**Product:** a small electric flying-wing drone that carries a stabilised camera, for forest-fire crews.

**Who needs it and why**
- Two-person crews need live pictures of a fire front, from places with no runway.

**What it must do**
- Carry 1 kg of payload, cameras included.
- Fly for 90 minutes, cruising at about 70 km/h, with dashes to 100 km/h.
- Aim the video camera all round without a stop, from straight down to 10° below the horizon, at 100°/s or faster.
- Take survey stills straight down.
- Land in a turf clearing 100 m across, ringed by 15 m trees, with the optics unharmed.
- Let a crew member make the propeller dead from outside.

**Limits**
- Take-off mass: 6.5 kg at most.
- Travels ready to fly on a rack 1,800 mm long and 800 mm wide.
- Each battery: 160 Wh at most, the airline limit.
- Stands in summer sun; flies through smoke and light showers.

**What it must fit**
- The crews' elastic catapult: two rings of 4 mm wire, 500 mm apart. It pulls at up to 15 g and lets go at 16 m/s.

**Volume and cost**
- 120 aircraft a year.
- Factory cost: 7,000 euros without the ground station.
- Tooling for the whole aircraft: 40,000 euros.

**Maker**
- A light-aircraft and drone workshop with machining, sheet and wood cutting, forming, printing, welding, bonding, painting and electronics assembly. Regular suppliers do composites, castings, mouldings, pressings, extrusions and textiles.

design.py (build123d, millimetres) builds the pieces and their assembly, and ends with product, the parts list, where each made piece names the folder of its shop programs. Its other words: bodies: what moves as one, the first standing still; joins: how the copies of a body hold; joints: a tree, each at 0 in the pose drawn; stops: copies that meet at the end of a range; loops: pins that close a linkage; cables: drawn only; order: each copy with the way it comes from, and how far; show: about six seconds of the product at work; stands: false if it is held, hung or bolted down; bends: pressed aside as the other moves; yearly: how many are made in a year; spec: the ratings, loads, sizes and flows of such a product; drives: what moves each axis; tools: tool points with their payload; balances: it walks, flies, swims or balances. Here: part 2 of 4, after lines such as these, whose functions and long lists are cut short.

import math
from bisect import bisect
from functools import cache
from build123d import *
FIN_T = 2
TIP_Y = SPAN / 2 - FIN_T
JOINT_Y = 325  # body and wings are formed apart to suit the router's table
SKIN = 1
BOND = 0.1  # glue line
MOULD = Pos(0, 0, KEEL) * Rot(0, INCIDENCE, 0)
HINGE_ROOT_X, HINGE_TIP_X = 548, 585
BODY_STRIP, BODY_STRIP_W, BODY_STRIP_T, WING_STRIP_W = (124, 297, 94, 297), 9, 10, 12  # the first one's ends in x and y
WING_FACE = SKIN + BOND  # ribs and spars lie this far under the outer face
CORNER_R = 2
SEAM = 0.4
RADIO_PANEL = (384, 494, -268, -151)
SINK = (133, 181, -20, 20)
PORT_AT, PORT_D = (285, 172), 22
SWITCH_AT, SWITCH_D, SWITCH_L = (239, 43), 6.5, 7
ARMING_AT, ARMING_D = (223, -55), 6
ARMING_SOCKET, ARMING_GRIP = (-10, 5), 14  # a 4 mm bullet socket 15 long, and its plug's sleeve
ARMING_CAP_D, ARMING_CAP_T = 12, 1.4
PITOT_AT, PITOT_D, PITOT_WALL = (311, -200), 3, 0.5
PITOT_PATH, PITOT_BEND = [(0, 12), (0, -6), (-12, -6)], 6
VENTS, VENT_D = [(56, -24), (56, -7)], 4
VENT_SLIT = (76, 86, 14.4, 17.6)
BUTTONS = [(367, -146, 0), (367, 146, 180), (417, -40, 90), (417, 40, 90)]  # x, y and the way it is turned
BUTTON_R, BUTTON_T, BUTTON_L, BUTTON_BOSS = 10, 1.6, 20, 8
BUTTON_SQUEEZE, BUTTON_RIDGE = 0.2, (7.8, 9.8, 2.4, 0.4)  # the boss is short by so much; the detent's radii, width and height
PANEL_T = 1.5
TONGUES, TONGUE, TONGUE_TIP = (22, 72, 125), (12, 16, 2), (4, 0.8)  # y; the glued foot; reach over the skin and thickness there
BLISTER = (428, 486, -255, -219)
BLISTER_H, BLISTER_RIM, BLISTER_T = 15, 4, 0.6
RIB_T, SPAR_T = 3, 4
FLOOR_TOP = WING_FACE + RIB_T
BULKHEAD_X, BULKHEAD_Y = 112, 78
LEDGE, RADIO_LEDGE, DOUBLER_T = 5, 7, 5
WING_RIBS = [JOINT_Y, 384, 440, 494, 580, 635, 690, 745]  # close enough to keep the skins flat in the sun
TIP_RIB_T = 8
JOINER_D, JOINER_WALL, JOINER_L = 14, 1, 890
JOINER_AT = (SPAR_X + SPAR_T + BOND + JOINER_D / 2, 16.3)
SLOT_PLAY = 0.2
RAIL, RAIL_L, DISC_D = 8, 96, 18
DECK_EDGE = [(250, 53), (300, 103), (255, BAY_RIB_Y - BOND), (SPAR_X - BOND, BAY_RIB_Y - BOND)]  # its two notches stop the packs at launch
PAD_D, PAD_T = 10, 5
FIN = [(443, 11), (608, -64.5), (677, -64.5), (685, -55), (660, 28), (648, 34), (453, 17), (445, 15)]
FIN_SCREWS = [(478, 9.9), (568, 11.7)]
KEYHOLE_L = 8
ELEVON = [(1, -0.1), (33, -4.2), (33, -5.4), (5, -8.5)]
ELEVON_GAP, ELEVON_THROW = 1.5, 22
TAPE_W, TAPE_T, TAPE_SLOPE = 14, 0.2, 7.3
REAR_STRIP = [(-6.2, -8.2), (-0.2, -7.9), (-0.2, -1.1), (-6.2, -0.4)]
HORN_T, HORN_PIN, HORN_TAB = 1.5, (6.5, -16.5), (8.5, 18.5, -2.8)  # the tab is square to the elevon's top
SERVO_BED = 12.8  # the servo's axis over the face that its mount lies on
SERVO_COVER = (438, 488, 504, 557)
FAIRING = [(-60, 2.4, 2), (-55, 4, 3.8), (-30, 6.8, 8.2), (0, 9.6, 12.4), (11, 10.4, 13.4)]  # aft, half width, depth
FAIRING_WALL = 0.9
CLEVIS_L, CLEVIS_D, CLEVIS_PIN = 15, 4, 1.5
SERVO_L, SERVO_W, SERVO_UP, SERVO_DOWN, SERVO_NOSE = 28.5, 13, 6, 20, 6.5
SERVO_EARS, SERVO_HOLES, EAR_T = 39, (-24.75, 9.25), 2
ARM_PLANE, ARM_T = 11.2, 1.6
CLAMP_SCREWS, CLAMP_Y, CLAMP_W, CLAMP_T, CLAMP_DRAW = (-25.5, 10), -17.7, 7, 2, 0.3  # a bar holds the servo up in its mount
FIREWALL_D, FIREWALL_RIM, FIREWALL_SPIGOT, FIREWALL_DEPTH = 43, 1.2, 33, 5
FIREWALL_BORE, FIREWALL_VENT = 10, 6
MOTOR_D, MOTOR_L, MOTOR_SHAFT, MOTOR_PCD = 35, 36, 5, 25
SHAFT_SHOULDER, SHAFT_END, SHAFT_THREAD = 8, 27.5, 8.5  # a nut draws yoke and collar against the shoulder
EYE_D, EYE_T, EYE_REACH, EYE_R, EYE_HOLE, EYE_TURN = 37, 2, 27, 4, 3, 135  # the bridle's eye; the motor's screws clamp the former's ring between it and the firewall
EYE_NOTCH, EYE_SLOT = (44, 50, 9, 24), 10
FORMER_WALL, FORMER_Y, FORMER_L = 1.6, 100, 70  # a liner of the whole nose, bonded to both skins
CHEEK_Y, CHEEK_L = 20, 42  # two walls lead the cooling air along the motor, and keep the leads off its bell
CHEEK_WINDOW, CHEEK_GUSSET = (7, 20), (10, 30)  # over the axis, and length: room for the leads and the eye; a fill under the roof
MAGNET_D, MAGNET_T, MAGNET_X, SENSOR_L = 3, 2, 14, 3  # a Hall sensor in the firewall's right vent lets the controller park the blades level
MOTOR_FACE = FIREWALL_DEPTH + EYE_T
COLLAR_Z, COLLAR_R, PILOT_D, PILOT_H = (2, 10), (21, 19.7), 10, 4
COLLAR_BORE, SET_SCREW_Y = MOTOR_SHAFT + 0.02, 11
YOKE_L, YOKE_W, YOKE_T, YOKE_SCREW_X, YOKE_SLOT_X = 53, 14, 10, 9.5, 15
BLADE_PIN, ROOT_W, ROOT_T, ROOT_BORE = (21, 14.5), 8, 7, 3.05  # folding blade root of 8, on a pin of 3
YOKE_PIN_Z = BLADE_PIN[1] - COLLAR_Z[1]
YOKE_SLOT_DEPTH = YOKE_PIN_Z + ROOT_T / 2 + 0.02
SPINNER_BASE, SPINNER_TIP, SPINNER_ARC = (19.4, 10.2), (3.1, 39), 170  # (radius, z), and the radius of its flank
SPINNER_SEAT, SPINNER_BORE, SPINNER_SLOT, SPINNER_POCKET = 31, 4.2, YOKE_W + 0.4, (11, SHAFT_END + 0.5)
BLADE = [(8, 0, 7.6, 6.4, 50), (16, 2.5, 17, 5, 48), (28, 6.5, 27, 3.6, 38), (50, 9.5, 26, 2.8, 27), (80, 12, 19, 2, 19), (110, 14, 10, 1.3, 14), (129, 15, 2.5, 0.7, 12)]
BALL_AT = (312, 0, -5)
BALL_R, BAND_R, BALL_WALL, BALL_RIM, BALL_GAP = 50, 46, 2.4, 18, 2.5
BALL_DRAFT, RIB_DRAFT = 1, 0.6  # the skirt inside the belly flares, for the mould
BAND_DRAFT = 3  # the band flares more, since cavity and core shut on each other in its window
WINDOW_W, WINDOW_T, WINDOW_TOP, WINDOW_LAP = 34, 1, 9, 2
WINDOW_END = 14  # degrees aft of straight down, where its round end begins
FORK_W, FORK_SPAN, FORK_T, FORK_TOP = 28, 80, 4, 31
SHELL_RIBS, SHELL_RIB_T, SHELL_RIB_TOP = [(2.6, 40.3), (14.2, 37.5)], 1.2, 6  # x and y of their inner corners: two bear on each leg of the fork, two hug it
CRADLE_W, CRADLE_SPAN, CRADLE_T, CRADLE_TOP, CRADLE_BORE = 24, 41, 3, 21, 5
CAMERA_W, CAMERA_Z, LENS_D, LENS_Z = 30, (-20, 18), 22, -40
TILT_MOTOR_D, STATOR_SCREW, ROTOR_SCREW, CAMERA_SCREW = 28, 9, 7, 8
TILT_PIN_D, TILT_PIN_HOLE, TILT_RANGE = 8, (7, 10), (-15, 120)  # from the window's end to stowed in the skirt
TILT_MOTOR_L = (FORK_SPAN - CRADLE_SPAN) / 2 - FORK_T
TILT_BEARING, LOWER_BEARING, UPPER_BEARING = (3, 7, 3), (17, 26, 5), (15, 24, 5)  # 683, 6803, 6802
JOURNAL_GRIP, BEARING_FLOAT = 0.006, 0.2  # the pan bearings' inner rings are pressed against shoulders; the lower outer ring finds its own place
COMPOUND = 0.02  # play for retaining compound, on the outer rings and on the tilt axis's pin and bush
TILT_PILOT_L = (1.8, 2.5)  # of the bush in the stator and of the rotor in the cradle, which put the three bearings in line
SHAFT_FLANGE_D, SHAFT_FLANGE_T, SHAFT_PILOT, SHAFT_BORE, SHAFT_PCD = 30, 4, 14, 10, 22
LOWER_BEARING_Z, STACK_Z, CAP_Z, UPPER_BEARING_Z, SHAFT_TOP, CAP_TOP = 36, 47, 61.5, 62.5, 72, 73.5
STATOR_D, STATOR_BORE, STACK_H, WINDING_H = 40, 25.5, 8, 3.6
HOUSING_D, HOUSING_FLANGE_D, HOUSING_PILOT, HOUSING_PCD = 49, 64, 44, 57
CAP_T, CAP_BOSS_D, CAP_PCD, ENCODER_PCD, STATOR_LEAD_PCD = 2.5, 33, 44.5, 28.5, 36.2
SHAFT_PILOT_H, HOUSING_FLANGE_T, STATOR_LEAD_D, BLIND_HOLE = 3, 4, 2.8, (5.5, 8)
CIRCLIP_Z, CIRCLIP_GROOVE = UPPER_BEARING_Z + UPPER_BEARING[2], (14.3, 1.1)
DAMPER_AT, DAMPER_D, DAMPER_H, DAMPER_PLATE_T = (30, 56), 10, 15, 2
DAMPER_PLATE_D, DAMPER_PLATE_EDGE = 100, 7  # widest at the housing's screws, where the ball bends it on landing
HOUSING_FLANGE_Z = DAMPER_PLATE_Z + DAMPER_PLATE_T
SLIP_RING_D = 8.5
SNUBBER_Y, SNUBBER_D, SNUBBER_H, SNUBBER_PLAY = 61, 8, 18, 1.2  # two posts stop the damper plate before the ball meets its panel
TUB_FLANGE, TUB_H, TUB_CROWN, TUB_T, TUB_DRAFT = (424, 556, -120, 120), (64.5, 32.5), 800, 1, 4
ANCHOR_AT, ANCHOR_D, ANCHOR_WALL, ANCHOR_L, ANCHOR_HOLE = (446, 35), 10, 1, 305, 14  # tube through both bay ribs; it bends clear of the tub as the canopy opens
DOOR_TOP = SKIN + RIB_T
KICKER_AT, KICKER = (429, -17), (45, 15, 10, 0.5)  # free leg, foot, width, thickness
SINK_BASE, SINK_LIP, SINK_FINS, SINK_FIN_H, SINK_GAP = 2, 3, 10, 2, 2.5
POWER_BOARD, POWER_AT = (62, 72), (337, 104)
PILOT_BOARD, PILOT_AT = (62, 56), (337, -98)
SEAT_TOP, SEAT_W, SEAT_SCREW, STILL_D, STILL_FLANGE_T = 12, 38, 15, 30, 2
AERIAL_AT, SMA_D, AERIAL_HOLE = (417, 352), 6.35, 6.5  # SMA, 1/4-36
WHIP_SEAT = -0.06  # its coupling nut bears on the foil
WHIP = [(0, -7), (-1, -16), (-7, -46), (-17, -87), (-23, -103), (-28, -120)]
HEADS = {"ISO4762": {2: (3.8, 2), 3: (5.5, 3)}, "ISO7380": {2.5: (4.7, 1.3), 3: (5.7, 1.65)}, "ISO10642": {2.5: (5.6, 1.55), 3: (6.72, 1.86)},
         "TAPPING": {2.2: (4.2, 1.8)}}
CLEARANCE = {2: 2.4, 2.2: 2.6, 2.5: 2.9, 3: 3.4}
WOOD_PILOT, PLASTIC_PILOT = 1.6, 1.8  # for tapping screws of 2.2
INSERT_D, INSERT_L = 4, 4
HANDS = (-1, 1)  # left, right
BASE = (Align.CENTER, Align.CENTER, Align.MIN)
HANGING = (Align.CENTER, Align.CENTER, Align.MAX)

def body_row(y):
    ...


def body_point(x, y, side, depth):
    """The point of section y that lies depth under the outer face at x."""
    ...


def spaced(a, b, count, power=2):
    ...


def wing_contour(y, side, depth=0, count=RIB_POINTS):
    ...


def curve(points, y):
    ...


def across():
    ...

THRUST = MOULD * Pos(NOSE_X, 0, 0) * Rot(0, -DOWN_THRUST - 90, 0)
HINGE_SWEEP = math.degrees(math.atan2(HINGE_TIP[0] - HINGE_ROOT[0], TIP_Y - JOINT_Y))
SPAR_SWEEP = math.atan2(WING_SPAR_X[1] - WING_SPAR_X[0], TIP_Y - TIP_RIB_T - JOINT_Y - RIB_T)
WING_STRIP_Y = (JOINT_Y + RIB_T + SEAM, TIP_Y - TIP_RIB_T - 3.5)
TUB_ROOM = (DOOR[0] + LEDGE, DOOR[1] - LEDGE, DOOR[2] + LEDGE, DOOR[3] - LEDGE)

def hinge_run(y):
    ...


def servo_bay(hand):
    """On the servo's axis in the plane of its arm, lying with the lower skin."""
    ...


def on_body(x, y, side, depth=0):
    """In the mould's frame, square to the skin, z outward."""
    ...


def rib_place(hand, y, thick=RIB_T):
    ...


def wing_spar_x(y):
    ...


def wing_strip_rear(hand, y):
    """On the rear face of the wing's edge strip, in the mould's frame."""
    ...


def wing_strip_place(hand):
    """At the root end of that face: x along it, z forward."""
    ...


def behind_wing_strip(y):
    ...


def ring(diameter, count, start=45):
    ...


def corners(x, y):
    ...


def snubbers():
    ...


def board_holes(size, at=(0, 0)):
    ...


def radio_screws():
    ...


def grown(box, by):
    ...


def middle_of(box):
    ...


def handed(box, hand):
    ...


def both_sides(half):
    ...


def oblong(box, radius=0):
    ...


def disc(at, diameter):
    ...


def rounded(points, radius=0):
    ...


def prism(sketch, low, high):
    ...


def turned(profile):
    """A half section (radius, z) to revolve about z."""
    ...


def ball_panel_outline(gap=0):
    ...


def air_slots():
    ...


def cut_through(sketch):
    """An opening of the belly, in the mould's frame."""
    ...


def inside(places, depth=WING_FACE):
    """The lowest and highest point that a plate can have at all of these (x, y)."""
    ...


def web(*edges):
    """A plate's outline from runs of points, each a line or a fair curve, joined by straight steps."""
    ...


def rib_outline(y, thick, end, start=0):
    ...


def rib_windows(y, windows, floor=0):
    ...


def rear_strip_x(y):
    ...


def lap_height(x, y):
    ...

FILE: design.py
def wing_rib(y, windows, joiner=False):
    x = wing_spar_x(y + RIB_T / 2)
    half = (SPAR_T / math.cos(SPAR_SWEEP) + RIB_T * math.tan(SPAR_SWEEP) + SLOT_PLAY) / 2
    with BuildPart() as rib:
        with BuildSketch():
            add(rib_outline(y, RIB_T, rear_strip_x(y), behind_wing_strip(y + RIB_T)))
            add([*rib_windows(y, windows), oblong((x - half, x + half, -5, lap_height(x, y)))], mode=Mode.SUBTRACT)
            if joiner:
                add(disc(JOINER_AT, JOINER_D + SLOT_PLAY), mode=Mode.SUBTRACT)
        extrude(amount=RIB_T)
    return rib.part


def make_joiner_rib():
    return wing_rib(WING_RIBS[1], [(352, 32), (446, 56)], joiner=True)


def make_inner_wing_rib():
    return wing_rib(WING_RIBS[2], [(452, 52), (503, 32)], joiner=True)


def make_servo_rib():
    return wing_rib(WING_RIBS[3], [(390, 42), (458, 54)])


def make_middle_wing_rib():
    return wing_rib(WING_RIBS[4], [(410, 26), (475, 56)])


def make_elevon_rib():
    return wing_rib(WING_RIBS[5], [(420, 24), (484, 60)])


def make_outer_wing_rib():
    return wing_rib(WING_RIBS[6], [(488, 50)])


def make_outboard_rib():
    return wing_rib(WING_RIBS[7], [])


def make_tip_rib():
    with BuildPart() as rib:
        with BuildSketch():
            add(rib_outline(TIP_Y - TIP_RIB_T, TIP_RIB_T, HINGE_TIP_X - 1))
            with Locations(*FIN_SCREWS):
                Circle(INSERT_D / 2, mode=Mode.SUBTRACT)
        extrude(amount=TIP_RIB_T)
    return rib.part


def make_wing_spar():
    run = lambda y: (y - JOINT_Y - RIB_T) / math.cos(SPAR_SWEEP)
    faces = lambda y: [(wing_spar_x(y) + way * SPAR_T / 2, y) for way in HANDS]
    ys = spaced(JOINT_Y + RIB_T + SEAM, TIP_Y - TIP_RIB_T - SEAM, 8, 1)
    half = (RIB_T / math.cos(SPAR_SWEEP) + SPAR_T * math.tan(SPAR_SWEEP) + SLOT_PLAY) / 2
    with BuildPart() as spar:
        with BuildSketch():
            add(web([(run(y), inside(faces(y))[0]) for y in ys], [(run(y), inside(faces(y))[1]) for y in ys[::-1]]))
            for y in WING_RIBS[1:]:
                middle = y + RIB_T / 2
                add(oblong((run(middle) - half, run(middle) + half, lap_height(wing_spar_x(middle), y), 60)), mode=Mode.SUBTRACT)
        extrude(amount=SPAR_T)
    return spar.part


def make_rear_strip():
    with BuildPart() as strip:
        extrude(Plane.XZ * rounded(REAR_STRIP), amount=(hinge_run(TIP_Y - TIP_RIB_T) - hinge_run(JOINT_Y + RIB_T) - 0.7) / 2, both=True)
    return strip.part


def wing_edge_strip(hand):
    """Shaped to the inside of the nose, so that it holds the two skins in register."""
    noses = [curve(wing_contour(y, 1, WING_FACE)[9:0:-1] + wing_contour(y, -1, WING_FACE)[:10], hand * y) for y in (JOINT_Y, TIP_Y)]
    form = Solid.make_loft([Wire([nose, Edge.make_line(nose @ 1, nose @ 0)]) for nose in noses], ruled=True).moved(wing_strip_place(hand).inverse())
    root, tip = (wing_strip_rear(hand, y) for y in WING_STRIP_Y)
    with BuildPart() as strip:
        Box(int((tip - root).length), 3 * WING_STRIP_W, WING_STRIP_W, align=(Align.MIN, Align.CENTER, Align.MIN))
        add(form, mode=Mode.INTERSECT)
    return strip.part


def make_left_edge_strip():
    return wing_edge_strip(-1)


def make_right_edge_strip():
    return wing_edge_strip(1)


def make_deck_rail():
    with BuildPart() as rail:
        Box(RAIL_L, RAIL, RAIL, align=BASE)
    return rail.part


def make_deck():
    with BuildPart() as deck:
        with BuildSketch():
            add(rounded(both_sides(DECK_EDGE)))
            add(disc(BALL_AT[:2], 2 * BALL_R + 6), mode=Mode.SUBTRACT)
            with Locations(*((BALL_AT[0] + x, y) for x, y in corners(*DAMPER_AT) + snubbers())):
                Circle(CLEARANCE[3] / 2, mode=Mode.SUBTRACT)
            for size, at in ((POWER_BOARD, POWER_AT), (PILOT_BOARD, PILOT_AT)):
                with Locations(at):
                    RectangleRounded(size[0] - 22, size[1] - 22, LEDGE, mode=Mode.SUBTRACT)
                with Locations(*board_holes(size, at)):
                    Circle(CLEARANCE[3] / 2, mode=Mode.SUBTRACT)
        extrude(amount=RIB_T)
    return deck.part


def make_backing_disc(hole):
    with BuildPart() as backing:
        Cylinder(DISC_D / 2, RIB_T, align=BASE)
        Cylinder(hole / 2, RIB_T, align=BASE, mode=Mode.SUBTRACT)
    return backing.part


def make_pitot_disc():
    return make_backing_disc(PITOT_D + SLOT_PLAY)


def make_aerial_disc():
    return make_backing_disc(AERIAL_HOLE)


# ---- Tip plates, elevons and linkage

def make_fin():
    with BuildPart() as fin:
        with BuildSketch():
            add(rounded(FIN, 1.5))
            with Locations(*((x - KEYHOLE_L / 2, z) for x, z in FIN_SCREWS)):
                SlotCenterToCenter(KEYHOLE_L, CLEARANCE[3], mode=Mode.SUBTRACT)
        extrude(amount=FIN_T)
    return fin.part


def elevon_ends(hand):
    """Where the elevon's end faces cross the hinge line."""
    return sorted(hand * hinge_run(y) for y in (JOINT_Y + ELEVON_GAP, TIP_Y - ELEVON_GAP))


def elevon(hand):
    with BuildPart() as flap:
        extrude(Plane.XZ * rounded(ELEVON), amount=300, both=True)
        for end, way in zip(elevon_ends(hand), (1, -1)):
            split(bisect_by=Plane((0, end, 0), z_dir=Vector(0, way, 0).rotate(Axis.Z, hand * HINGE_SWEEP)))
        with BuildSketch(Plane.XY.rotated((0, TAPE_SLOPE, 0)).offset(HORN_TAB[2])):
            with Locations(((HORN_TAB[0] + HORN_TAB[1]) / 2, 0)):
                SlotCenterToCenter(HORN_TAB[1] - HORN_TAB[0], HORN_T + BOND)
        extrude(amount=-10, mode=Mode.SUBTRACT)
    return flap.part


def make_left_elevon():
    return elevon(-1)


def make_right_elevon():
    return elevon(1)


def make_hinge_tape():
    with BuildPart() as tape:
        Box(TAPE_W, TIP_Y - JOINT_Y - 6, TAPE_T, align=BASE)
    return tape.part


def make_horn():
    (x0, z0), (x1, z1) = ELEVON[3], ELEVON[2]
    under = lambda x: (x, z0 + (z1 - z0) * (x - x0) / (x1 - x0) - BOND / 2)
    front, rear, top = HORN_TAB
    with BuildPart() as horn:
        with BuildSketch():
            add(rounded([under(5.5), (HORN_PIN[0] - 2.3, HORN_PIN[1]), (HORN_PIN[0] + 1.3, HORN_PIN[1] - 1.9), under(24)]))
            add(Rot(0, 0, -TAPE_SLOPE) * oblong((front, rear, top - 5, top - BOND)))
            add(disc(HORN_PIN, 4.6))
            add(disc(HORN_PIN, CLEVIS_PIN + 0.1), mode=Mode.SUBTRACT)
        extrude(amount=HORN_T)
    return horn.part


def make_fairing():
    rear, _, depth = FAIRING[-1]
    with BuildPart() as fairing:
        for wall, mode in ((0, Mode.ADD), (FAIRING_WALL, Mode.SUBTRACT)):
            arches = [[(x + (1.2 if wall and x == FAIRING[0][0] else 0), (width - wall) * math.cos(a), (high - wall) * math.sin(a)) for a in spaced(-0.4, math.pi + 0.4, 12, 1)] for x, width, high in FAIRING]
            add(Solid.make_loft([Wire([Edge.make_spline([Vector(p) for p in arch], parameters=list(range(13))), Edge.make_line(arch[-1], arch[0])]) for arch in arches], ruled=True), mode=mode)
        split(bisect_by=Plane.XY)
        split(bisect_by=Plane((-0.5, 0, 0), z_dir=(-depth, 0, rear)))
    return fairing.part


def bay_outline(hand, by):
    """The servo cover's outline, seen from the servo's axis."""
    at = servo_bay(hand).position
    return Rot(0, 0, hand * HINGE_SWEEP) * Pos(-at.X, -at.Y) * oblong(grown(handed(SERVO_COVER, hand), by), CORNER_R)


def servo_mount(hand):
    """A ledge for the cover and two posts, between which the servo goes in from below."""
    tail, nose, side, ear = SERVO_NOSE - SERVO_L - BOND, SERVO_NOSE + BOND, SERVO_W / 2, -ARM_PLANE
    ears = (tail + nose) / 2 - SERVO_EARS / 2 - SEAM, (tail + nose) / 2 + SERVO_EARS / 2 + SEAM
    room = lambda x0, x1, y0, y1, top: prism(oblong(handed((x0, x1, y0, y1), hand)), -SERVO_BED, top)
    hollows = [room(tail, nose, -30, 0, side), room(tail + 3, nose - 3, -30, 0, side + 2), room(*ears, ear - SLOT_PLAY, ear + EAR_T + SLOT_PLAY, side - 0.6),
               room(*grown((*CLAMP_SCREWS, CLAMP_Y, CLAMP_Y), CLAMP_W / 2 + SEAM), CLAMP_DRAW - side)]
    with BuildPart() as mount:
        with BuildSketch(Plane.XY.offset(-SERVO_BED)):
            add(bay_outline(hand, 3))
            add(bay_outline(hand, -2.5), mode=Mode.SUBTRACT)
            add(oblong(handed((0, 30, -4, 3.5), hand)), mode=Mode.SUBTRACT)  # the clevis runs here
        extrude(amount=1.2)
        add(room(tail - 14, nose + 10, -24, -6, side + 1.3))
        chamfer(mount.edges().group_by(Axis.Z)[-1].sort_by(Axis.X)[-1], 1)  # clears the upper skin
        add(hollows, mode=Mode.SUBTRACT)
        with Locations(*((x, hand * CLAMP_Y, -side) for x in CLAMP_SCREWS)):
            Cylinder(PLASTIC_PILOT / 2, 9, align=BASE, mode=Mode.SUBTRACT)
    return mount.part


def make_servo_clamp():
    with BuildPart() as clamp:
        with BuildSketch():
            add(oblong(grown((*CLAMP_SCREWS, 0, 0), CLAMP_W / 2), CORNER_R))
            with Locations(*((x, 0) for x in CLAMP_SCREWS)):
                Circle(CLEARANCE[2.2] / 2, mode=Mode.SUBTRACT)
        extrude(amount=CLAMP_T)
    return clamp.part


def make_left_servo_mount():
    return servo_mount(-1)


def make_right_servo_mount():
    return servo_mount(1)


def make_servo_cover():
    x0, x1, y0, y1 = grown(SERVO_COVER, -SEAM)
    with BuildPart() as cover:
        with BuildSketch():
            RectangleRounded(x1 - x0, y1 - y0, CORNER_R)
        extrude(amount=SKIN)
    return cover.part


def servo_cover_place(hand):
    at, (x, y) = servo_bay(hand).position, middle_of(handed(SERVO_COVER, hand))
    return servo_bay(hand) * Rot(0, 0, hand * HINGE_SWEEP) * Pos(x - at.X, y - at.Y, -SERVO_BED - SKIN)


def make_servo_case():
    middle = SERVO_NOSE - SERVO_L / 2
    with BuildPart() as case:
        with Locations((middle, 0, -SERVO_DOWN)):
            Box(SERVO_L, SERVO_W, SERVO_UP + SERVO_DOWN, align=BASE)
        fillet(case.edges().filter_by(Axis.Z), 1)
        with BuildSketch():
            with Locations((middle, 0)):
                RectangleRounded(SERVO_EARS, SERVO_W - 2, 1)
            with Locations(*((x, 0) for x in SERVO_HOLES)):
                Circle(1.2, mode=Mode.SUBTRACT)
        extrude(amount=EAR_T)
        with Locations((0, 0, SERVO_UP)):
            Cylinder(5.5, 1.5, align=BASE)
            Cylinder(2.45, 3, mode=Mode.SUBTRACT)
    return case.part


def make_servo_output(reach, pin=True):
    """The splined output with its arm."""
    with BuildPart() as output:
        with Locations((0, 0, SERVO_UP - 1.45)):
            Cylinder(2.4, 4, align=BASE)
        with Locations((0, 0, SERVO_UP + 1.6)):
            Cylinder(3.2, ARM_PLANE + ARM_T / 2 - SERVO_UP - 1.6, align=BASE)
        with BuildSketch(Plane.XY.offset(ARM_PLANE - ARM_T / 2)):
            SlotCenterPoint((reach / 2, 0), (reach, 0), 4 if pin else 6)
            if pin:
                add(disc((reach, 0), CLEVIS_PIN + 0.1), mode=Mode.SUBTRACT)
        extrude(amount=ARM_T)
    return output.part


def make_clevis():
    with BuildPart() as clevis:
        with BuildSketch(Plane.XZ):
            SlotCenterPoint((3.5, 0), (7, 0), CLEVIS_D)
        extrude(amount=2.3, both=True)
        with Locations(Location((7, 0, 0), (0, 90, 0))):
            Cylinder(CLEVIS_D / 2 - 0.1, CLEVIS_L - 7, align=BASE)
        Box(16, ARM_T + 0.2, 6, mode=Mode.SUBTRACT)
        with Locations(Location((CLEVIS_L, 0, 0), (0, 90, 0))):
            Cylinder(1, 6, align=HANGING, mode=Mode.SUBTRACT)
        Cylinder(CLEVIS_PIN / 2, 6, rotation=(90, 0, 0), mode=Mode.SUBTRACT)
    return clevis.part


# ---- Propeller drive

def firewall_profile():
    spigot = FIREWALL_SPIGOT / 2
    return [(spigot - 0.5, -FIREWALL_DEPTH), (spigot, 0.5 - FIREWALL_DEPTH), (spigot, 0), (FIREWALL_D / 2, 0), (FIREWALL_D / 2, FIREWALL_RIM)]


def make_firewall():
    with BuildPart() as firewall:
        revolve(turned([(FIREWALL_BORE / 2, -FIREWALL_DEPTH), *firewall_profile(), (FIREWALL_BORE / 2, FIREWALL_RIM)]), Axis.Z)
        with Locations(*((x, y, FIREWALL_RIM) for x, y in ring(MOTOR_PCD, 4))):
            CounterSinkHole(CLEARANCE[3] / 2, HEADS["ISO10642"][3][0] / 2, counter_sink_angle=90)
        with Locations(*ring(MOTOR_PCD, 4, 0)):
            Hole(FIREWALL_VENT / 2)  # cooling air
    return firewall.part


def eye_tab(play=0):
    """In the eye's own turn, along x."""
    with BuildSketch() as tab:
        add([rounded([(15, -7.5 - play), (EYE_REACH + 1, -EYE_R + 0.2 - play), (EYE_REACH + 1, EYE_R - 0.2 + play), (15, 7.5 + play)]), disc((EYE_REACH, 0), 2 * (EYE_R + play))])
    return tab.sketch


def make_bridle_eye():
    with BuildPart() as eye:
        with BuildSketch(Plane.XY.rotated((0, 0, EYE_TURN))):
            Circle(EYE_D / 2)
            add(eye_tab())
            add(disc((EYE_REACH, 0), EYE_HOLE), mode=Mode.SUBTRACT)
        extrude(amount=EYE_T)
        Hole(FIREWALL_BORE / 2)
        for start, d in ((45, CLEARANCE[3]), (0, FIREWALL_VENT)):
            with Locations(*ring(MOTOR_PCD, 4, start)):
                Hole(d / 2)
        extrude(oblong((-EYE_T / 2, EYE_T / 2, MOTOR_PCD / 2, EYE_D)), amount=EYE_T, mode=Mode.SUBTRACT)  # for the sensor's lead
    return eye.part


def nose_room(depth):
    """The room in the nose, depth under the outer face, on the thrust line."""
    sections = []
    for y in (y for y in across() if abs(y) < FORMER_Y):
        lead = body_row(abs(y))[0]
        top, low = (curve([body_point(x, abs(y), side, depth) for x in spaced(lead, lead + BULKHEAD_X, 20)], y) for side in (1, -1))
        sections.append(Wire([top, Edge.make_line(top @ 1, low @ 1), low]))
    return Solid.make_loft(sections).moved(THRUST.inverse() * MOULD)


def former_hollow():
    """Behind the ring, with the two cheeks and their gussets left standing."""
    (top, rear), (toe, long), room = CHEEK_WINDOW, CHEEK_GUSSET, nose_room(WING_FACE + FORMER_WALL)
    with BuildSketch() as cheek:
        add(oblong((-CHEEK_L, CHEEK_L, -CHEEK_L, 0)))
        add(oblong((-2 * CHEEK_L, top, -rear, rear), CORNER_R), mode=Mode.SUBTRACT)
    walls = [prism(cheek.sketch, 0, FORMER_WALL).moved(rib_place(hand, CHEEK_Y, FORMER_WALL)) for hand in HANDS]
    gussets = [prism(rounded([(toe, hand * (CHEEK_Y + 1)), (2 * toe + 8, hand * (CHEEK_Y + 1)), (2 * toe + 8, hand * (CHEEK_Y + toe + 9))]), -long, 0) for hand in HANDS]
    with BuildPart() as hollow:
        add(room)
        split(bisect_by=Plane.XY.offset(-FIREWALL_DEPTH), keep=Keep.BOTTOM)
        add(walls, mode=Mode.SUBTRACT)
        add(gussets, mode=Mode.SUBTRACT)
    return hollow.part


def make_nose_former():
    """Carries the firewall in a ring, and spreads thrust, torque and the bridle's pull over the whole nose."""
    form, hollow, from_mould = nose_room(WING_FACE), former_hollow(), THRUST.inverse() * MOULD
    openings = [*(prism(slot, 5, 80) for slot in air_slots()), cut_through(oblong(VENT_SLIT, 1.5))]
    tab = prism(eye_tab(SLOT_PLAY), -FIREWALL_DEPTH - EYE_SLOT, -FIREWALL_DEPTH).rotate(Axis.Z, EYE_TURN)
    with BuildPart() as former:
        add(form)
        split(bisect_by=Plane.XY, keep=Keep.BOTTOM)
        split(bisect_by=Plane.XY.offset(-FORMER_L))
        add(hollow, mode=Mode.SUBTRACT)
        Cylinder(FIREWALL_SPIGOT / 2 + BOND, 2 * MOTOR_FACE, mode=Mode.SUBTRACT)
        add([tab, *(opening.moved(from_mould) for opening in openings)], mode=Mode.SUBTRACT)
        with Locations(*(from_mould * on_body(x, y, -1) for x, y in VENTS)):
            Cylinder(VENT_D / 2, 12, mode=Mode.SUBTRACT)
    return former.part


def make_motor_stator():
    with BuildPart() as stator:
        revolve(turned([(2.55, 0), (MOTOR_D / 2, 0), (MOTOR_D / 2, -6), (14, -6), (14, -31), (2.55, -31)]), Axis.Z)
        with Locations(*ring(MOTOR_PCD, 4)):
            Cylinder(1.5, 5, align=HANGING, mode=Mode.SUBTRACT)
        with Locations(*ring(MOTOR_PCD, 4, 0)):
            Cylinder(2.5, 5, align=HANGING, mode=Mode.SUBTRACT)
    return stator.part


def make_motor_rotor():
    tip, seat, shaft = MOTOR_FACE + SHAFT_END, MOTOR_FACE + COLLAR_Z[0], MOTOR_SHAFT / 2
    with BuildPart() as rotor:
        revolve(turned([(0, tip - SHAFT_THREAD), (1, tip - SHAFT_THREAD), (1, tip), (shaft, tip), (shaft, seat), (SHAFT_SHOULDER / 2, seat), (SHAFT_SHOULDER / 2, 0.5), (shaft, 0.5),
                        (shaft, -31.05), (5, -31.05), (5, -33), (14.4, -33), (14.4, -6.5), (MOTOR_D / 2, -6.5), (MOTOR_D / 2, 2 - MOTOR_L), (MOTOR_D / 2 - 2, -MOTOR_L),
                        (0, -MOTOR_L)]), Axis.Z)
        with Locations((0, shaft + 0.5, MOTOR_FACE + sum(COLLAR_Z) / 2)):
            Box(MOTOR_SHAFT, 2, 6, mode=Mode.SUBTRACT)  # flat for the set screw
    return rotor.part


def collar_profile():
    (low, high), pilot = COLLAR_Z, PILOT_D / 2 - 0.02
    return [(pilot - 0.4, high + PILOT_H), (pilot, high + PILOT_H - 0.4), (pilot, high), (COLLAR_R[1], high), (COLLAR_R[0], low)]


def make_collar():
    (low, high), seat = COLLAR_Z, (MAGNET_D + BOND) / 2
    with BuildPart() as collar:
        revolve(turned([(COLLAR_BORE / 2, high + PILOT_H), *collar_profile(), (COLLAR_BORE / 2, low)]), Axis.Z)
        with Locations(*((way * YOKE_SCREW_X, 0) for way in HANDS)):
            Hole(1.25)
        with Locations(*((way * MAGNET_X, 0, low) for way in HANDS)):
            Cylinder(seat, MAGNET_T, align=BASE, mode=Mode.SUBTRACT)
            with Locations((0, 0, MAGNET_T)):
                Cone(seat, 0, 0.6 * seat, align=BASE, mode=Mode.SUBTRACT)  # the drill's point
        with Locations(flank(1, 0, z=(low + high) / 2)):
            Cylinder(1.5, SET_SCREW_Y, align=BASE, mode=Mode.SUBTRACT)
        with Locations(flank(1, SET_SCREW_Y, z=(low + high) / 2)):
            Cylinder(CLEARANCE[3] / 2, COLLAR_R[0], align=BASE, mode=Mode.SUBTRACT)
    return collar.part


def yoke_outline():
    return oblong((-YOKE_L / 2, YOKE_L / 2, -YOKE_W / 2, YOKE_W / 2), CORNER_R)


def yoke_slot(way):
    return oblong((*sorted((way * YOKE_SLOT_X, way * (YOKE_L / 2 + 8))), -ROOT_W / 2 - BOND, ROOT_W / 2 + BOND), 2.6)


def make_yoke():
    with BuildPart() as yoke:
        extrude(yoke_outline(), amount=YOKE_T)
        for way in HANDS:
            extrude(yoke_slot(way), amount=YOKE_SLOT_DEPTH, mode=Mode.SUBTRACT)  # its floor stops the open blade
        Cylinder(PILOT_D / 2, PILOT_H + SLOT_PLAY, align=BASE, mode=Mode.SUBTRACT)
        Hole((MOTOR_SHAFT + SLOT_PLAY) / 2)
        with Locations(*((way * YOKE_SCREW_X, 0, YOKE_T) for way in HANDS)):
            CounterSinkHole(CLEARANCE[2.5] / 2, HEADS["ISO10642"][2.5][0] / 2, counter_sink_angle=90)
        with Locations(*((way * BLADE_PIN[0], 0, YOKE_PIN_Z) for way in HANDS)):
            Cylinder(ROOT_BORE / 2, YOKE_W, rotation=(90, 0, 0), mode=Mode.SUBTRACT)
    return yoke.part


def make_spinner():
    with BuildPart() as spinner:
        with BuildSketch(Plane.XZ):
            with BuildLine():
                RadiusArc(SPINNER_TIP, SPINNER_BASE, SPINNER_ARC)
                Polyline(SPINNER_TIP, (0, SPINNER_TIP[1]), (0, SPINNER_BASE[1]), SPINNER_BASE)
            make_face()
        revolve(axis=Axis.Z)
        with Locations((0, 0, SPINNER_TIP[1])):
            CounterBoreHole(CLEARANCE[2] / 2, SPINNER_BORE / 2, SPINNER_TIP[1] - SPINNER_SEAT)
        Box(YOKE_L, SPINNER_SLOT, COLLAR_Z[1] + YOKE_T, align=BASE, mode=Mode.SUBTRACT)
        Cylinder(SPINNER_POCKET[0] / 2, SPINNER_POCKET[1], align=BASE, mode=Mode.SUBTRACT)
    return spinner.part


def blade_section(x, rake, chord, thick, pitch):
    """Two faces that meet at the leading and the trailing edge."""
    place = Pos(x, 0, rake) * Rot(pitch, 0, 0)
    return Wire([Edge.make_spline([(place * Pos(0, chord / 2 * math.cos(a), thick / 2 * math.sin(a))).position for a in spaced(start, start + math.pi, 8, 1)], parameters=list(range(9)))
                 for start in (0, math.pi)])


def make_blade():
    with BuildPart() as blade:
        with BuildSketch(Plane.XZ):
            Circle(ROOT_T / 2)
            Rectangle(BLADE[0][0] + 0.6, ROOT_T, align=(Align.MIN, Align.CENTER))
        extrude(amount=ROOT_W / 2, both=True)
        add(Solid.make_loft([blade_section(*row) for row in BLADE]))
        Cylinder(ROOT_BORE / 2, ROOT_W, rotation=(90, 0, 0), mode=Mode.SUBTRACT)
    return blade.part


def blade_fold():
    """The angle at which a folded blade's neck lies on the collar."""
    across_pin, under_pin = BLADE_PIN[0] - COLLAR_R[1], BLADE_PIN[1] - COLLAR_Z[1]
    return round(90 + math.degrees(math.atan2(across_pin, under_pin) - math.asin(ROOT_T / 2 / math.hypot(across_pin, under_pin))), 1)


def make_heat_sink():
    x0, x1, y0, y1 = SINK
    with BuildPart() as sink:
        Box(x1 - x0 + 2 * SINK_LIP, y1 - y0 + 2 * SINK_LIP, SINK_BASE, align=BASE)
        Box(x1 - x0, y1 - y0, SINK_FIN_H, align=HANGING)
        with GridLocations(0, sink_pitch(), 1, SINK_FINS - 1):
            Box(x1 - x0, SINK_GAP, SINK_FIN_H, align=HANGING, mode=Mode.SUBTRACT)
    return sink.part


def sink_pitch():
    return (SINK[3] - SINK[2] + SINK_GAP) / SINK_FINS


# ---- Camera ball

def cup_half(radius, flare, rim=BALL_RIM):
    """Half of a U in the XZ plane: a quarter circle, and its flaring tangent up to the rim."""
    draft = math.radians(flare)
    knee = (radius * math.cos(draft), -radius * math.sin(draft))
    with BuildSketch(Plane.XZ) as half:
        with BuildLine():
            RadiusArc((0, -radius), knee, -radius)
            Polyline(knee, (radius / math.cos(draft) + rim * math.tan(draft), rim), (0, rim), (0, -radius))
        make_face()
    return half.sketch


def trough(radius):
    """The band round the ball, drawn out along the tilt axis."""
    with BuildPart() as band:
        extrude(cup_half(radius, BAND_DRAFT), amount=BALL_R + 5, both=True)
        mirror(about=Plane.YZ)
    return band.part


def ball_form(wall):
    """A dome with a cylindrical band round it."""
    band = trough(BAND_R - wall)
    with BuildPart() as form:
        revolve(cup_half(BALL_R - wall, BALL_DRAFT), Axis.Z)
        add(band, mode=Mode.INTERSECT)
    return form.part


def window_room(lap):
    """The window's outline, shot outward from the tilt axis: a strip with draft and one round end."""
    aft, top, far = math.radians(WINDOW_END), WINDOW_TOP - lap, BALL_R + 10
    half = lambda z: WINDOW_W / 2 - lap - (z + BAND_R) * math.tan(math.radians(RIB_DRAFT))
    spread = math.tan(half(-BAND_R) / (BAND_R - WINDOW_T / 2))
    arcs = [[Vector(reach * spread * math.sin(a), half(-reach * math.cos(aft)) * math.cos(a), -reach) for a in spaced(0, math.pi, 12, 1)] for reach in (35, 50)]
    end = [Wire([Edge.make_spline(arc, parameters=list(range(13))), Edge.make_line(arc[-1], arc[0])]) for arc in arcs]
    with BuildPart() as room:
        extrude(Plane.XZ * rounded([(0, 0), (0, top), (-far, top), (-far, -far), (far * math.tan(aft), -far)]), amount=WINDOW_W, both=True)
        extrude(Plane.YZ * rounded([(way * half(z), z) for way, z in ((-1, -far), (1, -far), (1, far), (-1, far))]), amount=far, both=True, mode=Mode.INTERSECT)
        add(Solid.make_loft(end, ruled=True).rotate(Axis.Y, -WINDOW_END))
    return room.part


def make_window():
    outer, inner, outline = trough(BAND_R), trough(BAND_R - WINDOW_T), window_room(0)
    with BuildPart() as window:
        add(outer)
        add(inner, mode=Mode.SUBTRACT)
        add(outline, mode=Mode.INTERSECT)
    return window.part


def window_rebate():
    return window_room(-SLOT_PLAY) - trough(BAND_R - WINDOW_T - BOND / 2)


def ball_room():
    """The shell's inside, with the ribs that seat it on the fork."""
    form = ball_form(BALL_WALL)
    with BuildPart() as room:
        add(form)
        for x, y in SHELL_RIBS:
            for way, hand in corners(1, 1):
                rib = oblong((*sorted((way * x, way * (x + SHELL_RIB_T))), *sorted((hand * y, hand * BALL_R))))
                extrude(Pos(0, 0, SHELL_RIB_TOP) * rib, amount=-BALL_R, taper=-RIB_DRAFT, mode=Mode.SUBTRACT)
    return room.part


def make_ball_shell():
    form, hollows = ball_form(0), (ball_room(), window_rebate(), window_room(WINDOW_LAP))
    with BuildPart() as shell:
        add(form)
        for hollow in hollows:
            add(hollow, mode=Mode.SUBTRACT)
        with Locations(*(flank(hand, BALL_R) for hand in HANDS)):
            CounterSinkHole(CLEARANCE[3] / 2, HEADS["ISO10642"][3][0] / 2, 2 * BALL_WALL, counter_sink_angle=90)
    return shell.part


def stirrup(width, span, thick, top):
    """A length of channel whose legs end round about the tilt axis."""
    with BuildPart() as part:
        with BuildSketch(Plane.XZ):
            Circle(width / 2)
            Rectangle(width, top, align=(Align.CENTER, Align.MIN))
        extrude(amount=span / 2, both=True)
        with Locations((0, 0, top - thick)):
            Box(width, span - 2 * thick, 100, align=HANGING, mode=Mode.SUBTRACT)
    return part.part


def flank(hand, y, x=0, z=0):
    """On a face at y to one side, z outward."""
    return Location((x, hand * y, z), (-90 * hand, 0, 0))

def make_fork():
    sunk = HEADS["ISO10642"][2.5][0] / 2
    with BuildPart() as fork:
        add(stirrup(FORK_W, FORK_SPAN, FORK_T, FORK_TOP))
        with Locations((0, 0, FORK_TOP)):
            Hole(SHAFT_PILOT / 2, FORK_T)
        with Locations(*(Location((x, y, FORK_TOP - FORK_T), (180, 0, 0)) for x, y in ring(SHAFT_PCD, 4))):
            CounterSinkHole(CLEARANCE[2.5] / 2, sunk, FORK_T, counter_sink_angle=90)
        with Locations(flank(1, FORK_SPAN / 2)):
            Hole(TILT_PIN_D / 2, FORK_SPAN)
        with Locations(*(flank(-1, FORK_SPAN / 2, z=way * STATOR_SCREW) for way in HANDS)):
            CounterSinkHole(CLEARANCE[2.5] / 2, sunk, FORK_T, counter_sink_angle=90)
    return fork.part


def make_cradle():
    with BuildPart() as cradle:
        add(stirrup(CRADLE_W, CRADLE_SPAN, CRADLE_T, CRADLE_TOP))
        with Locations(*((0, way * CAMERA_SCREW, CRADLE_TOP) for way in HANDS)):
            CounterSinkHole(CLEARANCE[2.5] / 2, HEADS["ISO10642"][2.5][0] / 2, CRADLE_T, counter_sink_angle=90)
        with Locations(flank(1, CRADLE_SPAN / 2)):
            Hole((TILT_BEARING[1] + COMPOUND) / 2, CRADLE_T)
        with Locations(flank(-1, CRADLE_SPAN / 2)):
            Hole(CRADLE_BORE / 2, CRADLE_T)
        with Locations(*(flank(-1, CRADLE_SPAN / 2, x=way * ROTOR_SCREW) for way in HANDS)):
            Hole(CLEARANCE[2.5] / 2)  # through both legs, for the driver
    return cradle.part


def tilt_pin_profile():
    """z runs inward from the fork's outer face."""
    shoulder, body, journal = (FORK_SPAN - CRADLE_SPAN) / 2, TILT_PIN_D / 2 - COMPOUND, (TILT_BEARING[0] - COMPOUND) / 2
    tip = shoulder + TILT_BEARING[2]
    return [(body, 0), (body, FORK_T), (3, FORK_T + 2), (3, shoulder - 2), (2.1, shoulder - 1), (2.1, shoulder), (journal, shoulder), (journal, tip - 0.3), (journal - 0.3, tip)]


def make_tilt_pin():
    outside, (thread, drilled) = tilt_pin_profile(), TILT_PIN_HOLE
    with BuildPart() as pin:
        revolve(turned([(0, outside[-1][1]), (0, drilled + 0.75), (1.25, drilled), (1.25, thread), (1.5, thread), (1.5, 0), *outside]), Axis.Z)
    return pin.part


def tilt_bush_profile():
    """z runs inward from the fork's outer face."""
    body, nose, tip = TILT_PIN_D / 2 - COMPOUND, (CRADLE_BORE - COMPOUND) / 2, FORK_T + TILT_PILOT_L[0]
    return [(body, 0), (body, FORK_T - 0.3), (body - 0.3, FORK_T), (nose, FORK_T), (nose, tip - 0.3), (nose - 0.3, tip)]


def make_tilt_bush():
    """Centres the stator in the fork, and takes the shell's screw."""
    outside = tilt_bush_profile()
    with BuildPart() as bush:
        revolve(turned([(1.5, outside[-1][1]), (1.5, 0), *outside]), Axis.Z)
    return bush.part


def make_tilt_stator():
    """z runs inward from the fork's leg."""
    with BuildPart() as stator:
        revolve(turned([(2.5, 0), (TILT_MOTOR_D / 2, 0), (TILT_MOTOR_D / 2, 4), (11, 4), (11, 11), (2.5, 11)]), Axis.Z)
        with Locations(*((0, way * STATOR_SCREW) for way in HANDS)):
            Cylinder(1.25, 5, align=BASE, mode=Mode.SUBTRACT)
    return stator.part


def make_tilt_rotor():
    face, pilot, tip = TILT_MOTOR_L, (CRADLE_BORE - COMPOUND) / 2, TILT_MOTOR_L + TILT_PILOT_L[1]
    with BuildPart() as rotor:
        revolve(turned([(1.75, 2), (2.47, 2), (2.47, 11.05), (11.4, 11.05), (11.4, 4.4), (TILT_MOTOR_D / 2, 4.4), (TILT_MOTOR_D / 2, face), (pilot, face),
                        (pilot, tip - 0.3), (pilot - 0.3, tip), (1.75, tip)]), Axis.Z)
        with Locations(*((way * ROTOR_SCREW, 0, face) for way in HANDS)):
            Cylinder(1.25, 3.8, align=HANGING, mode=Mode.SUBTRACT)
    return rotor.part


def make_camera():
    low, high = CAMERA_Z
    with BuildPart() as camera:
        with BuildSketch(Plane.XY.offset(low)):
            RectangleRounded(CAMERA_W, CAMERA_W, 3)
        extrude(amount=high - low)
        revolve(turned([(0, low), (LENS_D / 2, low), (LENS_D / 2, LENS_Z), (LENS_D / 2 - 2, LENS_Z), (LENS_D / 2 - 3, LENS_Z + 2), (0, LENS_Z + 1)]), Axis.Z)
        with Locations(*((0, way * CAMERA_SCREW, high) for way in HANDS)):
            Hole(1.25, 6)
    return camera.part


def pan_shaft_profile():
    flange, journal, neck = FORK_TOP + SHAFT_FLANGE_T, (LOWER_BEARING[0] + JOURNAL_GRIP) / 2, (UPPER_BEARING[0] + JOURNAL_GRIP) / 2
    step = UPPER_BEARING_Z
    return [(SHAFT_FLANGE_D / 2, FORK_TOP), (SHAFT_FLANGE_D / 2, flange), (9.7, flange), (9.7, LOWER_BEARING_Z), (journal, LOWER_BEARING_Z), (journal, LOWER_BEARING_Z + LOWER_BEARING[2] + 1),
            (journal - 0.025, LOWER_BEARING_Z + LOWER_BEARING[2] + 1.5), (journal - 0.025, step - 0.3), (journal - 0.325, step), (neck, step), (neck, SHAFT_TOP - 0.4), (neck - 0.4, SHAFT_TOP)]


def pan_pilot_profile():
    pilot, low = SHAFT_PILOT / 2 - 0.02, FORK_TOP - SHAFT_PILOT_H
    return [(pilot - 0.4, low), (pilot, low + 0.4), (pilot, FORK_TOP)]


def make_pan_shaft():
    with BuildPart() as shaft:
        revolve(turned([(SHAFT_BORE / 2, SHAFT_TOP), (SHAFT_BORE / 2, FORK_TOP - SHAFT_PILOT_H), *pan_pilot_profile(), *pan_shaft_profile()]), Axis.Z)
        with Locations((0, 0, CIRCLIP_Z)):  # groove for a DIN 471 circlip 15 x 1
            add(make_ring(CIRCLIP_GROOVE[0], SHAFT_FLANGE_D, CIRCLIP_GROOVE[1]), mode=Mode.SUBTRACT)
        with Locations(*((x, y, FORK_TOP + SHAFT_FLANGE_T) for x, y in ring(SHAFT_PCD, 4))):
            Hole(1.25, SHAFT_FLANGE_T)
    return shaft.part


def housing_profiles():
    """From the top: the outside, and the stator's seat with room for its windings. From below: the pilot, and the bearing's seat."""
    low, lip, flange = LOWER_BEARING_Z, LOWER_BEARING_Z + LOWER_BEARING[2] + BEARING_FLOAT, HOUSING_FLANGE_Z + HOUSING_FLANGE_T
    stator, seat = STATOR_D / 2 + 0.025, (LOWER_BEARING[1] + COMPOUND) / 2
    return ([(HOUSING_D / 2 - 0.3, CAP_Z), (HOUSING_D / 2, CAP_Z - 0.3), (HOUSING_D / 2, flange), (HOUSING_FLANGE_D / 2, flange), (HOUSING_FLANGE_D / 2, HOUSING_FLANGE_Z)],
            [(stator + 0.3, CAP_Z), (stator, CAP_Z - 0.3), (stator, STACK_Z), (STATOR_D / 2 - 1, STACK_Z), (STATOR_D / 2 - 1, lip + 1.2), (12, lip + 1.2), (12, lip)],
            [(HOUSING_PILOT / 2 - 0.3, low), (HOUSING_PILOT / 2, low + 0.3), (HOUSING_PILOT / 2, HOUSING_FLANGE_Z)],
            [(seat + 0.3, low), (seat, low + 0.3), (seat, lip)])


def blind_thread():
    """M2, with its core hole."""
    with BuildPart() as room:
        Cylinder(1, BLIND_HOLE[0], align=HANGING)
        Cylinder(0.8, BLIND_HOLE[1], align=HANGING)
    return room.part


def make_pan_housing():
    outside, bore, pilot, seat = housing_profiles()
    thread = blind_thread()
    with BuildPart() as housing:
        revolve(turned(outside + pilot[::-1] + seat + bore[::-1]), Axis.Z)
        with Locations(*((x, y, HOUSING_FLANGE_Z + HOUSING_FLANGE_T) for x, y in ring(HOUSING_PCD, 4))):
            Hole(1.25, HOUSING_FLANGE_T)
        with Locations(*((x, y, CAP_Z) for x, y in ring(CAP_PCD, 4, 0))):
            add(thread, mode=Mode.SUBTRACT)
    return housing.part


def cap_profiles():
    """From the top: the outside, and the bearing's seat. From below: the pilot."""
    seat, pilot, low = (UPPER_BEARING[1] + COMPOUND) / 2, STATOR_D / 2, CAP_Z - 1.2
    return ([(CAP_BOSS_D / 2 - 0.3, CAP_TOP), (CAP_BOSS_D / 2, CAP_TOP - 0.3), (CAP_BOSS_D / 2, CAP_Z + CAP_T), (HOUSING_D / 2, CAP_Z + CAP_T), (HOUSING_D / 2, CAP_Z)],
            [(seat + 0.3, CAP_TOP), (seat, CAP_TOP - 0.3), (seat, UPPER_BEARING_Z), (11, UPPER_BEARING_Z), (11, low)],
            [(pilot - 0.3, low), (pilot, low + 0.3), (pilot, CAP_Z)])


def make_pan_cap():
    outside, bore, pilot = cap_profiles()
    thread = blind_thread()
    with BuildPart() as cap:
        revolve(turned(outside + pilot[::-1] + bore[::-1]), Axis.Z)
        with Locations(*ring(CAP_PCD, 4, 0)):
            Hole(CLEARANCE[2] / 2)
        with Locations(*ring(STATOR_LEAD_PCD, 2, 135)):
            Hole(STATOR_LEAD_D / 2)
        with Locations(*((x, y, CAP_TOP) for x, y in ring(ENCODER_PCD, 2, 90))):
            add(thread, mode=Mode.SUBTRACT)
    return cap.part


def make_pan_stator():
    inner, outer = STATOR_BORE / 2 + 1.3, STATOR_D / 2 - 1.5
    with BuildPart() as stator:
        revolve(turned([(STATOR_BORE / 2, 0), (inner, 0), (inner, -WINDING_H), (outer, -WINDING_H), (outer, 0), (STATOR_D / 2, 0), (STATOR_D / 2, STACK_H), (outer, STACK_H),
                        (outer, STACK_H + WINDING_H + 1.2), (inner, STACK_H + WINDING_H + 1.2), (inner, STACK_H), (STATOR_BORE / 2, STACK_H)]), Axis.Z)
        with Locations((0, 0, STACK_H / 2)):
            with PolarLocations(STATOR_BORE / 2, 12):
                Box(2.4, 1.2, STACK_H, mode=Mode.SUBTRACT)
    return stator.part


def make_damper_plate():
    with BuildPart() as plate:
        with BuildSketch():
            Circle(DAMPER_PLATE_D / 2)
            RectangleRounded(*(2 * (reach + DAMPER_PLATE_EDGE) for reach in DAMPER_AT), DAMPER_PLATE_EDGE)
            add(oblong((-62, 0, -21, 21), LEDGE))
            SlotCenterPoint((0, 0), snubbers()[0], SNUBBER_D + 10)
            with Locations(*snubbers()):
                Circle(SNUBBER_D / 2 + SNUBBER_PLAY, mode=Mode.SUBTRACT)
            Circle(HOUSING_PILOT / 2 + SLOT_PLAY, mode=Mode.SUBTRACT)
            with Locations(*corners(*DAMPER_AT)):
                Circle(CLEARANCE[3] / 2, mode=Mode.SUBTRACT)
            with Locations(*ring(HOUSING_PCD, 4)):
                Circle(CLEARANCE[2.5] / 2, mode=Mode.SUBTRACT)
        extrude(amount=DAMPER_PLATE_T)
    return plate.part


def make_damper():
    with BuildPart() as damper:
        Cylinder(DAMPER_D / 2, DAMPER_H, align=BASE)
        Cylinder(1.5, 5.6, align=BASE, mode=Mode.SUBTRACT)
        with Locations((0, 0, DAMPER_H)):
            Cylinder(1.5, 5.6, align=HANGING, mode=Mode.SUBTRACT)
    return damper.part


def make_encoder_board():
    with BuildPart() as board:
        Cylinder(CAP_BOSS_D / 2, 1, align=BASE)
        Hole(SHAFT_BORE / 2 + SLOT_PLAY)
        with Locations(*ring(ENCODER_PCD, 2, 90)):
            Hole(CLEARANCE[2] / 2)
        with Locations((9.3, 0, 0)):
            Box(3, 3, 0.9, align=HANGING)
    return board.part


def make_slip_ring_case():
    with BuildPart() as case:
        revolve(turned([(0, 1.2), (8, 1.2), (8, 0), (SLIP_RING_D / 2, 0), (SLIP_RING_D / 2, -20), (2.03, -20), (2.03, -12), (0, -12)]), Axis.Z)
    return case.part


def make_slip_ring_rotor():
    """With the bush that drives it and lines the shaft's bore."""
    mouth = FORK_TOP - SHAFT_PILOT_H - CAP_TOP - 1.5
    with BuildPart() as rotor:
        revolve(turned([(0, -12.05), (2, -12.05), (2, -21), (SHAFT_BORE / 2 - 0.05, -21), (SHAFT_BORE / 2 - 0.05, mouth), (SHAFT_BORE / 2 - 1, mouth), (SHAFT_BORE / 2 - 1, -26), (0, -26)]), Axis.Z)
    return rotor.part


# ---- Belly panels and fittings

def make_ball_panel():
    with BuildPart() as panel:
        with BuildSketch():
            add(ball_panel_outline(SEAM))
            add(disc(BALL_AT[:2], 2 * (BALL_R + BALL_GAP)), mode=Mode.SUBTRACT)
            with Locations(*(Pos(x, y) * Rot(0, 0, turn) for x, y, turn in BUTTONS)):  # notches for the buttons' detents
                Rectangle(BUTTON_RIDGE[2], BUTTON_RIDGE[1] + SEAM, align=(Align.CENTER, Align.MIN), mode=Mode.SUBTRACT)
        extrude(amount=PANEL_T)
    return panel.part


def make_panel_tongue():
    """Glued on the panel's front edge; it lies over the skin, and its wedge lets the panel swing down."""
    (foot, width, thick), (reach, tip) = TONGUE, TONGUE_TIP
    with BuildPart() as tongue:
        with BuildSketch(Plane.XZ):
            add(rounded([(-reach, 0), (foot, 0), (foot, thick), (0, thick), (-reach, tip)]))
        extrude(amount=width / 2, both=True)
    return tongue.part


def make_turn_button():
    """A wave washer presses the half disc on the panel, and its ridge into the panel's notch."""
    inner, outer, width, high = BUTTON_RIDGE
    with BuildPart() as button:
        with BuildSketch():
            Circle(BUTTON_R)
            Rectangle(3 * BUTTON_R, 3 * BUTTON_R, align=(Align.CENTER, Align.MIN), mode=Mode.INTERSECT)
            SlotOverall(BUTTON_L - 1, BUTTON_BOSS + 0.6)
        extrude(amount=BUTTON_T)
        Cylinder(BUTTON_BOSS / 2, BUTTON_T + PANEL_T - WING_FACE - BUTTON_SQUEEZE, align=BASE)
        with BuildSketch(Plane.XZ.offset(-outer)):
            with Locations((0, BUTTON_T)):
                Trapezoid(width, high, 30, align=(Align.CENTER, Align.MIN))
        extrude(amount=outer - inner)
        Hole(CLEARANCE[2.2] / 2)
    return button.part


def make_radio_panel():
    with BuildPart() as panel:
        with BuildSketch():
            add(oblong(grown(RADIO_PANEL, -SEAM), CORNER_R))
            add(disc(middle_of(BLISTER), 5), mode=Mode.SUBTRACT)
            with Locations(*radio_screws()):
                Circle(CLEARANCE[2.2] / 2, mode=Mode.SUBTRACT)
        extrude(amount=SKIN)
    return panel.part


def blister_form(wall):
    """The blister's bulge, wall inside its outer face; z points away from the panel."""
    half, width = (BLISTER[1] - BLISTER[0]) / 2 - BLISTER_RIM, (BLISTER[3] - BLISTER[2]) / 2 - BLISTER_RIM
    radius = (half ** 2 + BLISTER_H ** 2) / (2 * BLISTER_H)
    with BuildPart() as form:
        with Locations((0, 0, BLISTER_H - radius)):
            Cylinder(radius - wall, 3 * width, rotation=(90, 0, 0))
        extrude(Plane.YZ * rounded([(wall - width, -1), (width - wall, -1), (width - wall - 2, BLISTER_H + 1), (wall + 2 - width, BLISTER_H + 1)]), amount=2 * half, both=True, mode=Mode.INTERSECT)
    return form.part


def make_blister():
    with BuildPart() as blister:
        Box(BLISTER[1] - BLISTER[0], BLISTER[3] - BLISTER[2], BLISTER_T, align=BASE)
        add(blister_form(0))
        add(blister_form(BLISTER_T), mode=Mode.SUBTRACT)
        split(bisect_by=Plane.XY)
    return blister.part


def seat_screws():
    return corners(SEAT_SCREW, SEAT_SCREW)[::3]


def make_camera_seat():
    with BuildPart() as seat:
        revolve(turned([(9.2, 0), (PORT_D / 2 - SLOT_PLAY, 0), (PORT_D / 2 - SLOT_PLAY, WING_FACE), (13, WING_FACE), (13, SEAT_TOP), (10.1, SEAT_TOP), (10.1, 4.5), (9.2, 4.5)]), Axis.Z)
        with BuildSketch(Plane.XY.offset(SEAT_TOP)):
            RectangleRounded(SEAT_W + 2, SEAT_W + 2, 5)
            Circle(10.1, mode=Mode.SUBTRACT)
        extrude(amount=-2)
        with Locations(*((x, y, SEAT_TOP) for x, y in seat_screws())):
            Cylinder(PAD_D / 2 - 0.5, PAD_T, align=HANGING)
            Cylinder(INSERT_D / 2, PAD_T, align=HANGING, mode=Mode.SUBTRACT)
    return seat.part


def make_still_camera():
    with BuildPart() as camera:
        with BuildSketch():
            RectangleRounded(SEAT_W, SEAT_W, 3)
            with Locations(*seat_screws()):
                Circle(CLEARANCE[3] / 2, mode=Mode.SUBTRACT)
        extrude(amount=STILL_FLANGE_T)
        Cylinder(STILL_D / 2, 24, align=BASE)
        Cylinder(9, 6, align=HANGING)
    return camera.part


def pitot_path():
    """Down through the skin, then forward into the airstream."""
    with BuildLine(Plane.XZ) as path:
        FilletPolyline(*PITOT_PATH, radius=PITOT_BEND)
    return path.wire()


def make_pitot():
    with BuildPart() as pitot:
        with BuildSketch(Plane.XY.offset(PITOT_PATH[0][1])):
            Circle(PITOT_D / 2)
            Circle(PITOT_D / 2 - PITOT_WALL, mode=Mode.SUBTRACT)
        sweep(path=pitot_path())
    return pitot.part


def make_aerial_socket():
    with BuildPart() as socket:
        Cylinder(5, 5, align=BASE)
        Cylinder(SMA_D / 2, 9.5, align=HANGING)
    return socket.part


def make_whip():
    line = Edge.make_spline([Vector(x, 0, z) for x, z in WHIP], tangents=[(0, 0, -1), (-0.28, 0, -0.96)])
    with BuildPart() as whip:
        add(Solid.sweep(Face(Wire.make_circle(2.2, Plane(line @ 0, z_dir=line % 0))), Wire([line])))
        with Locations(Plane(line @ 1, z_dir=line % 1).location):
            Cylinder(3.2, 18, align=HANGING)
            Sphere(3.19)
        with Locations((0, 0, WHIP_SEAT)):
            Cylinder(4, 8, align=HANGING)
            Cylinder(SMA_D / 2, 6, align=HANGING, mode=Mode.SUBTRACT)
    return whip.part


def make_switch():
    with BuildPart() as switch:
        with BuildSketch():
            RectangleRounded(8, 8, 2.5)
        extrude(amount=-3)
        Cylinder(SWITCH_D / 2 - BOND, SWITCH_L, align=BASE)
    return switch.part


def make_arming_socket():
    """Its collar bears on the outside of the skin when the plug is pushed in."""
    (mouth, tail), body = ARMING_SOCKET, ARMING_D / 2 - BOND
    with BuildPart() as socket:
        revolve(turned([(2, mouth), (2.5, mouth), (2.5, -1), (4, -1), (4, 0), (body, 0), (body, SKIN), (2.5, SKIN), (2.5, tail), (0, tail), (0, 0), (2, 0)]), Axis.Z)
    return socket.part


def make_arming_plug():
    mouth = ARMING_SOCKET[0]
    with BuildPart() as plug:
        revolve(turned([(0, -0.5), (1.6, -0.5), (2, -1.4), (2, mouth), (3, mouth), (3, mouth - ARMING_GRIP + 3), (2, mouth - ARMING_GRIP), (0, mouth - ARMING_GRIP)]), Axis.Z)
    return plug.part


def make_arming_cap():
    """Holds the socket against the plug's pull, and keeps its live tail from the pack above."""
    room = ARMING_SOCKET[1] + SLOT_PLAY - WING_FACE
    with BuildPart() as cap:
        Cylinder(ARMING_CAP_D / 2, room + ARMING_CAP_T, align=BASE)
        Cylinder(2.5 + BOND, room, align=BASE, mode=Mode.SUBTRACT)
        extrude(oblong((-1.9, 1.9, 0, ARMING_CAP_D)), amount=room, mode=Mode.SUBTRACT)
    return cap.part


# ---- Parachute bay

def tub_roof():
    """On the middle of the roof's outer face."""
    x0, x1 = TUB_ROOM[:2]
    return Location(((x0 + x1) / 2, 0, sum(TUB_H) / 2 - FLOOR_TOP), (0, math.degrees(math.atan2(TUB_H[0] - TUB_H[1], x1 - x0)), 0))


def tub_form(wall, low=0):
    """The tub's bulge over the floor, wall inside its outer face."""
    rim, lean = grown(TUB_ROOM, TUB_T - wall), math.tan(math.radians(TUB_DRAFT))
    with BuildPart() as form:
        loft([Pos(0, 0, z) * oblong(grown(rim, -z * lean), 12 - wall - z * lean) for z in (low, TUB_H[0])], ruled=True)
        with Locations(tub_roof() * Pos(0, 0, -TUB_CROWN)):
            Cylinder(TUB_CROWN - wall, TUB_CROWN / 2, rotation=(0, 90, 0), mode=Mode.INTERSECT)
        fillet(form.faces().sort_by(Axis.Z)[-1].edges(), 6 - wall)
    return form.part


def tub_front(y):
    """On the front wall, x along it and z forward."""
    return Pos(TUB_ROOM[0] - TUB_T, y, FLOOR_TOP) * Rot(0, TUB_DRAFT - 90, 0) * Pos(17.5, 0, BOND) * Rot(0, 0, 90)


def make_tub():
    with BuildPart() as tub:
        extrude(oblong(TUB_FLANGE), amount=TUB_T)
        add(tub_form(0))
        add(tub_form(TUB_T, -1), mode=Mode.SUBTRACT)
        with Locations((ANCHOR_AT[0], 0, ANCHOR_AT[1] - FLOOR_TOP)):
            Cylinder(ANCHOR_HOLE / 2, ANCHOR_L, rotation=(90, 0, 0), mode=Mode.SUBTRACT)
    return tub.part


def make_parachute():
    """Packed by hand, clear of the catch, the spring and the anchor tube."""
    rooms = [prism(oblong((TUB_ROOM[0], KICKER_AT[0] + 63, -32, 26)), -5, 4),
             prism(oblong((TUB_ROOM[0], ANCHOR_AT[0] + ANCHOR_D / 2 + 1, *TUB_ROOM[2:])), ANCHOR_AT[1] - ANCHOR_D / 2 - 1 - FLOOR_TOP, TUB_H[0])]
    with BuildPart() as pack:
        add(tub_form(TUB_T + BOND, DOOR_TOP - FLOOR_TOP))
        add(rooms, mode=Mode.SUBTRACT)
    return pack.part
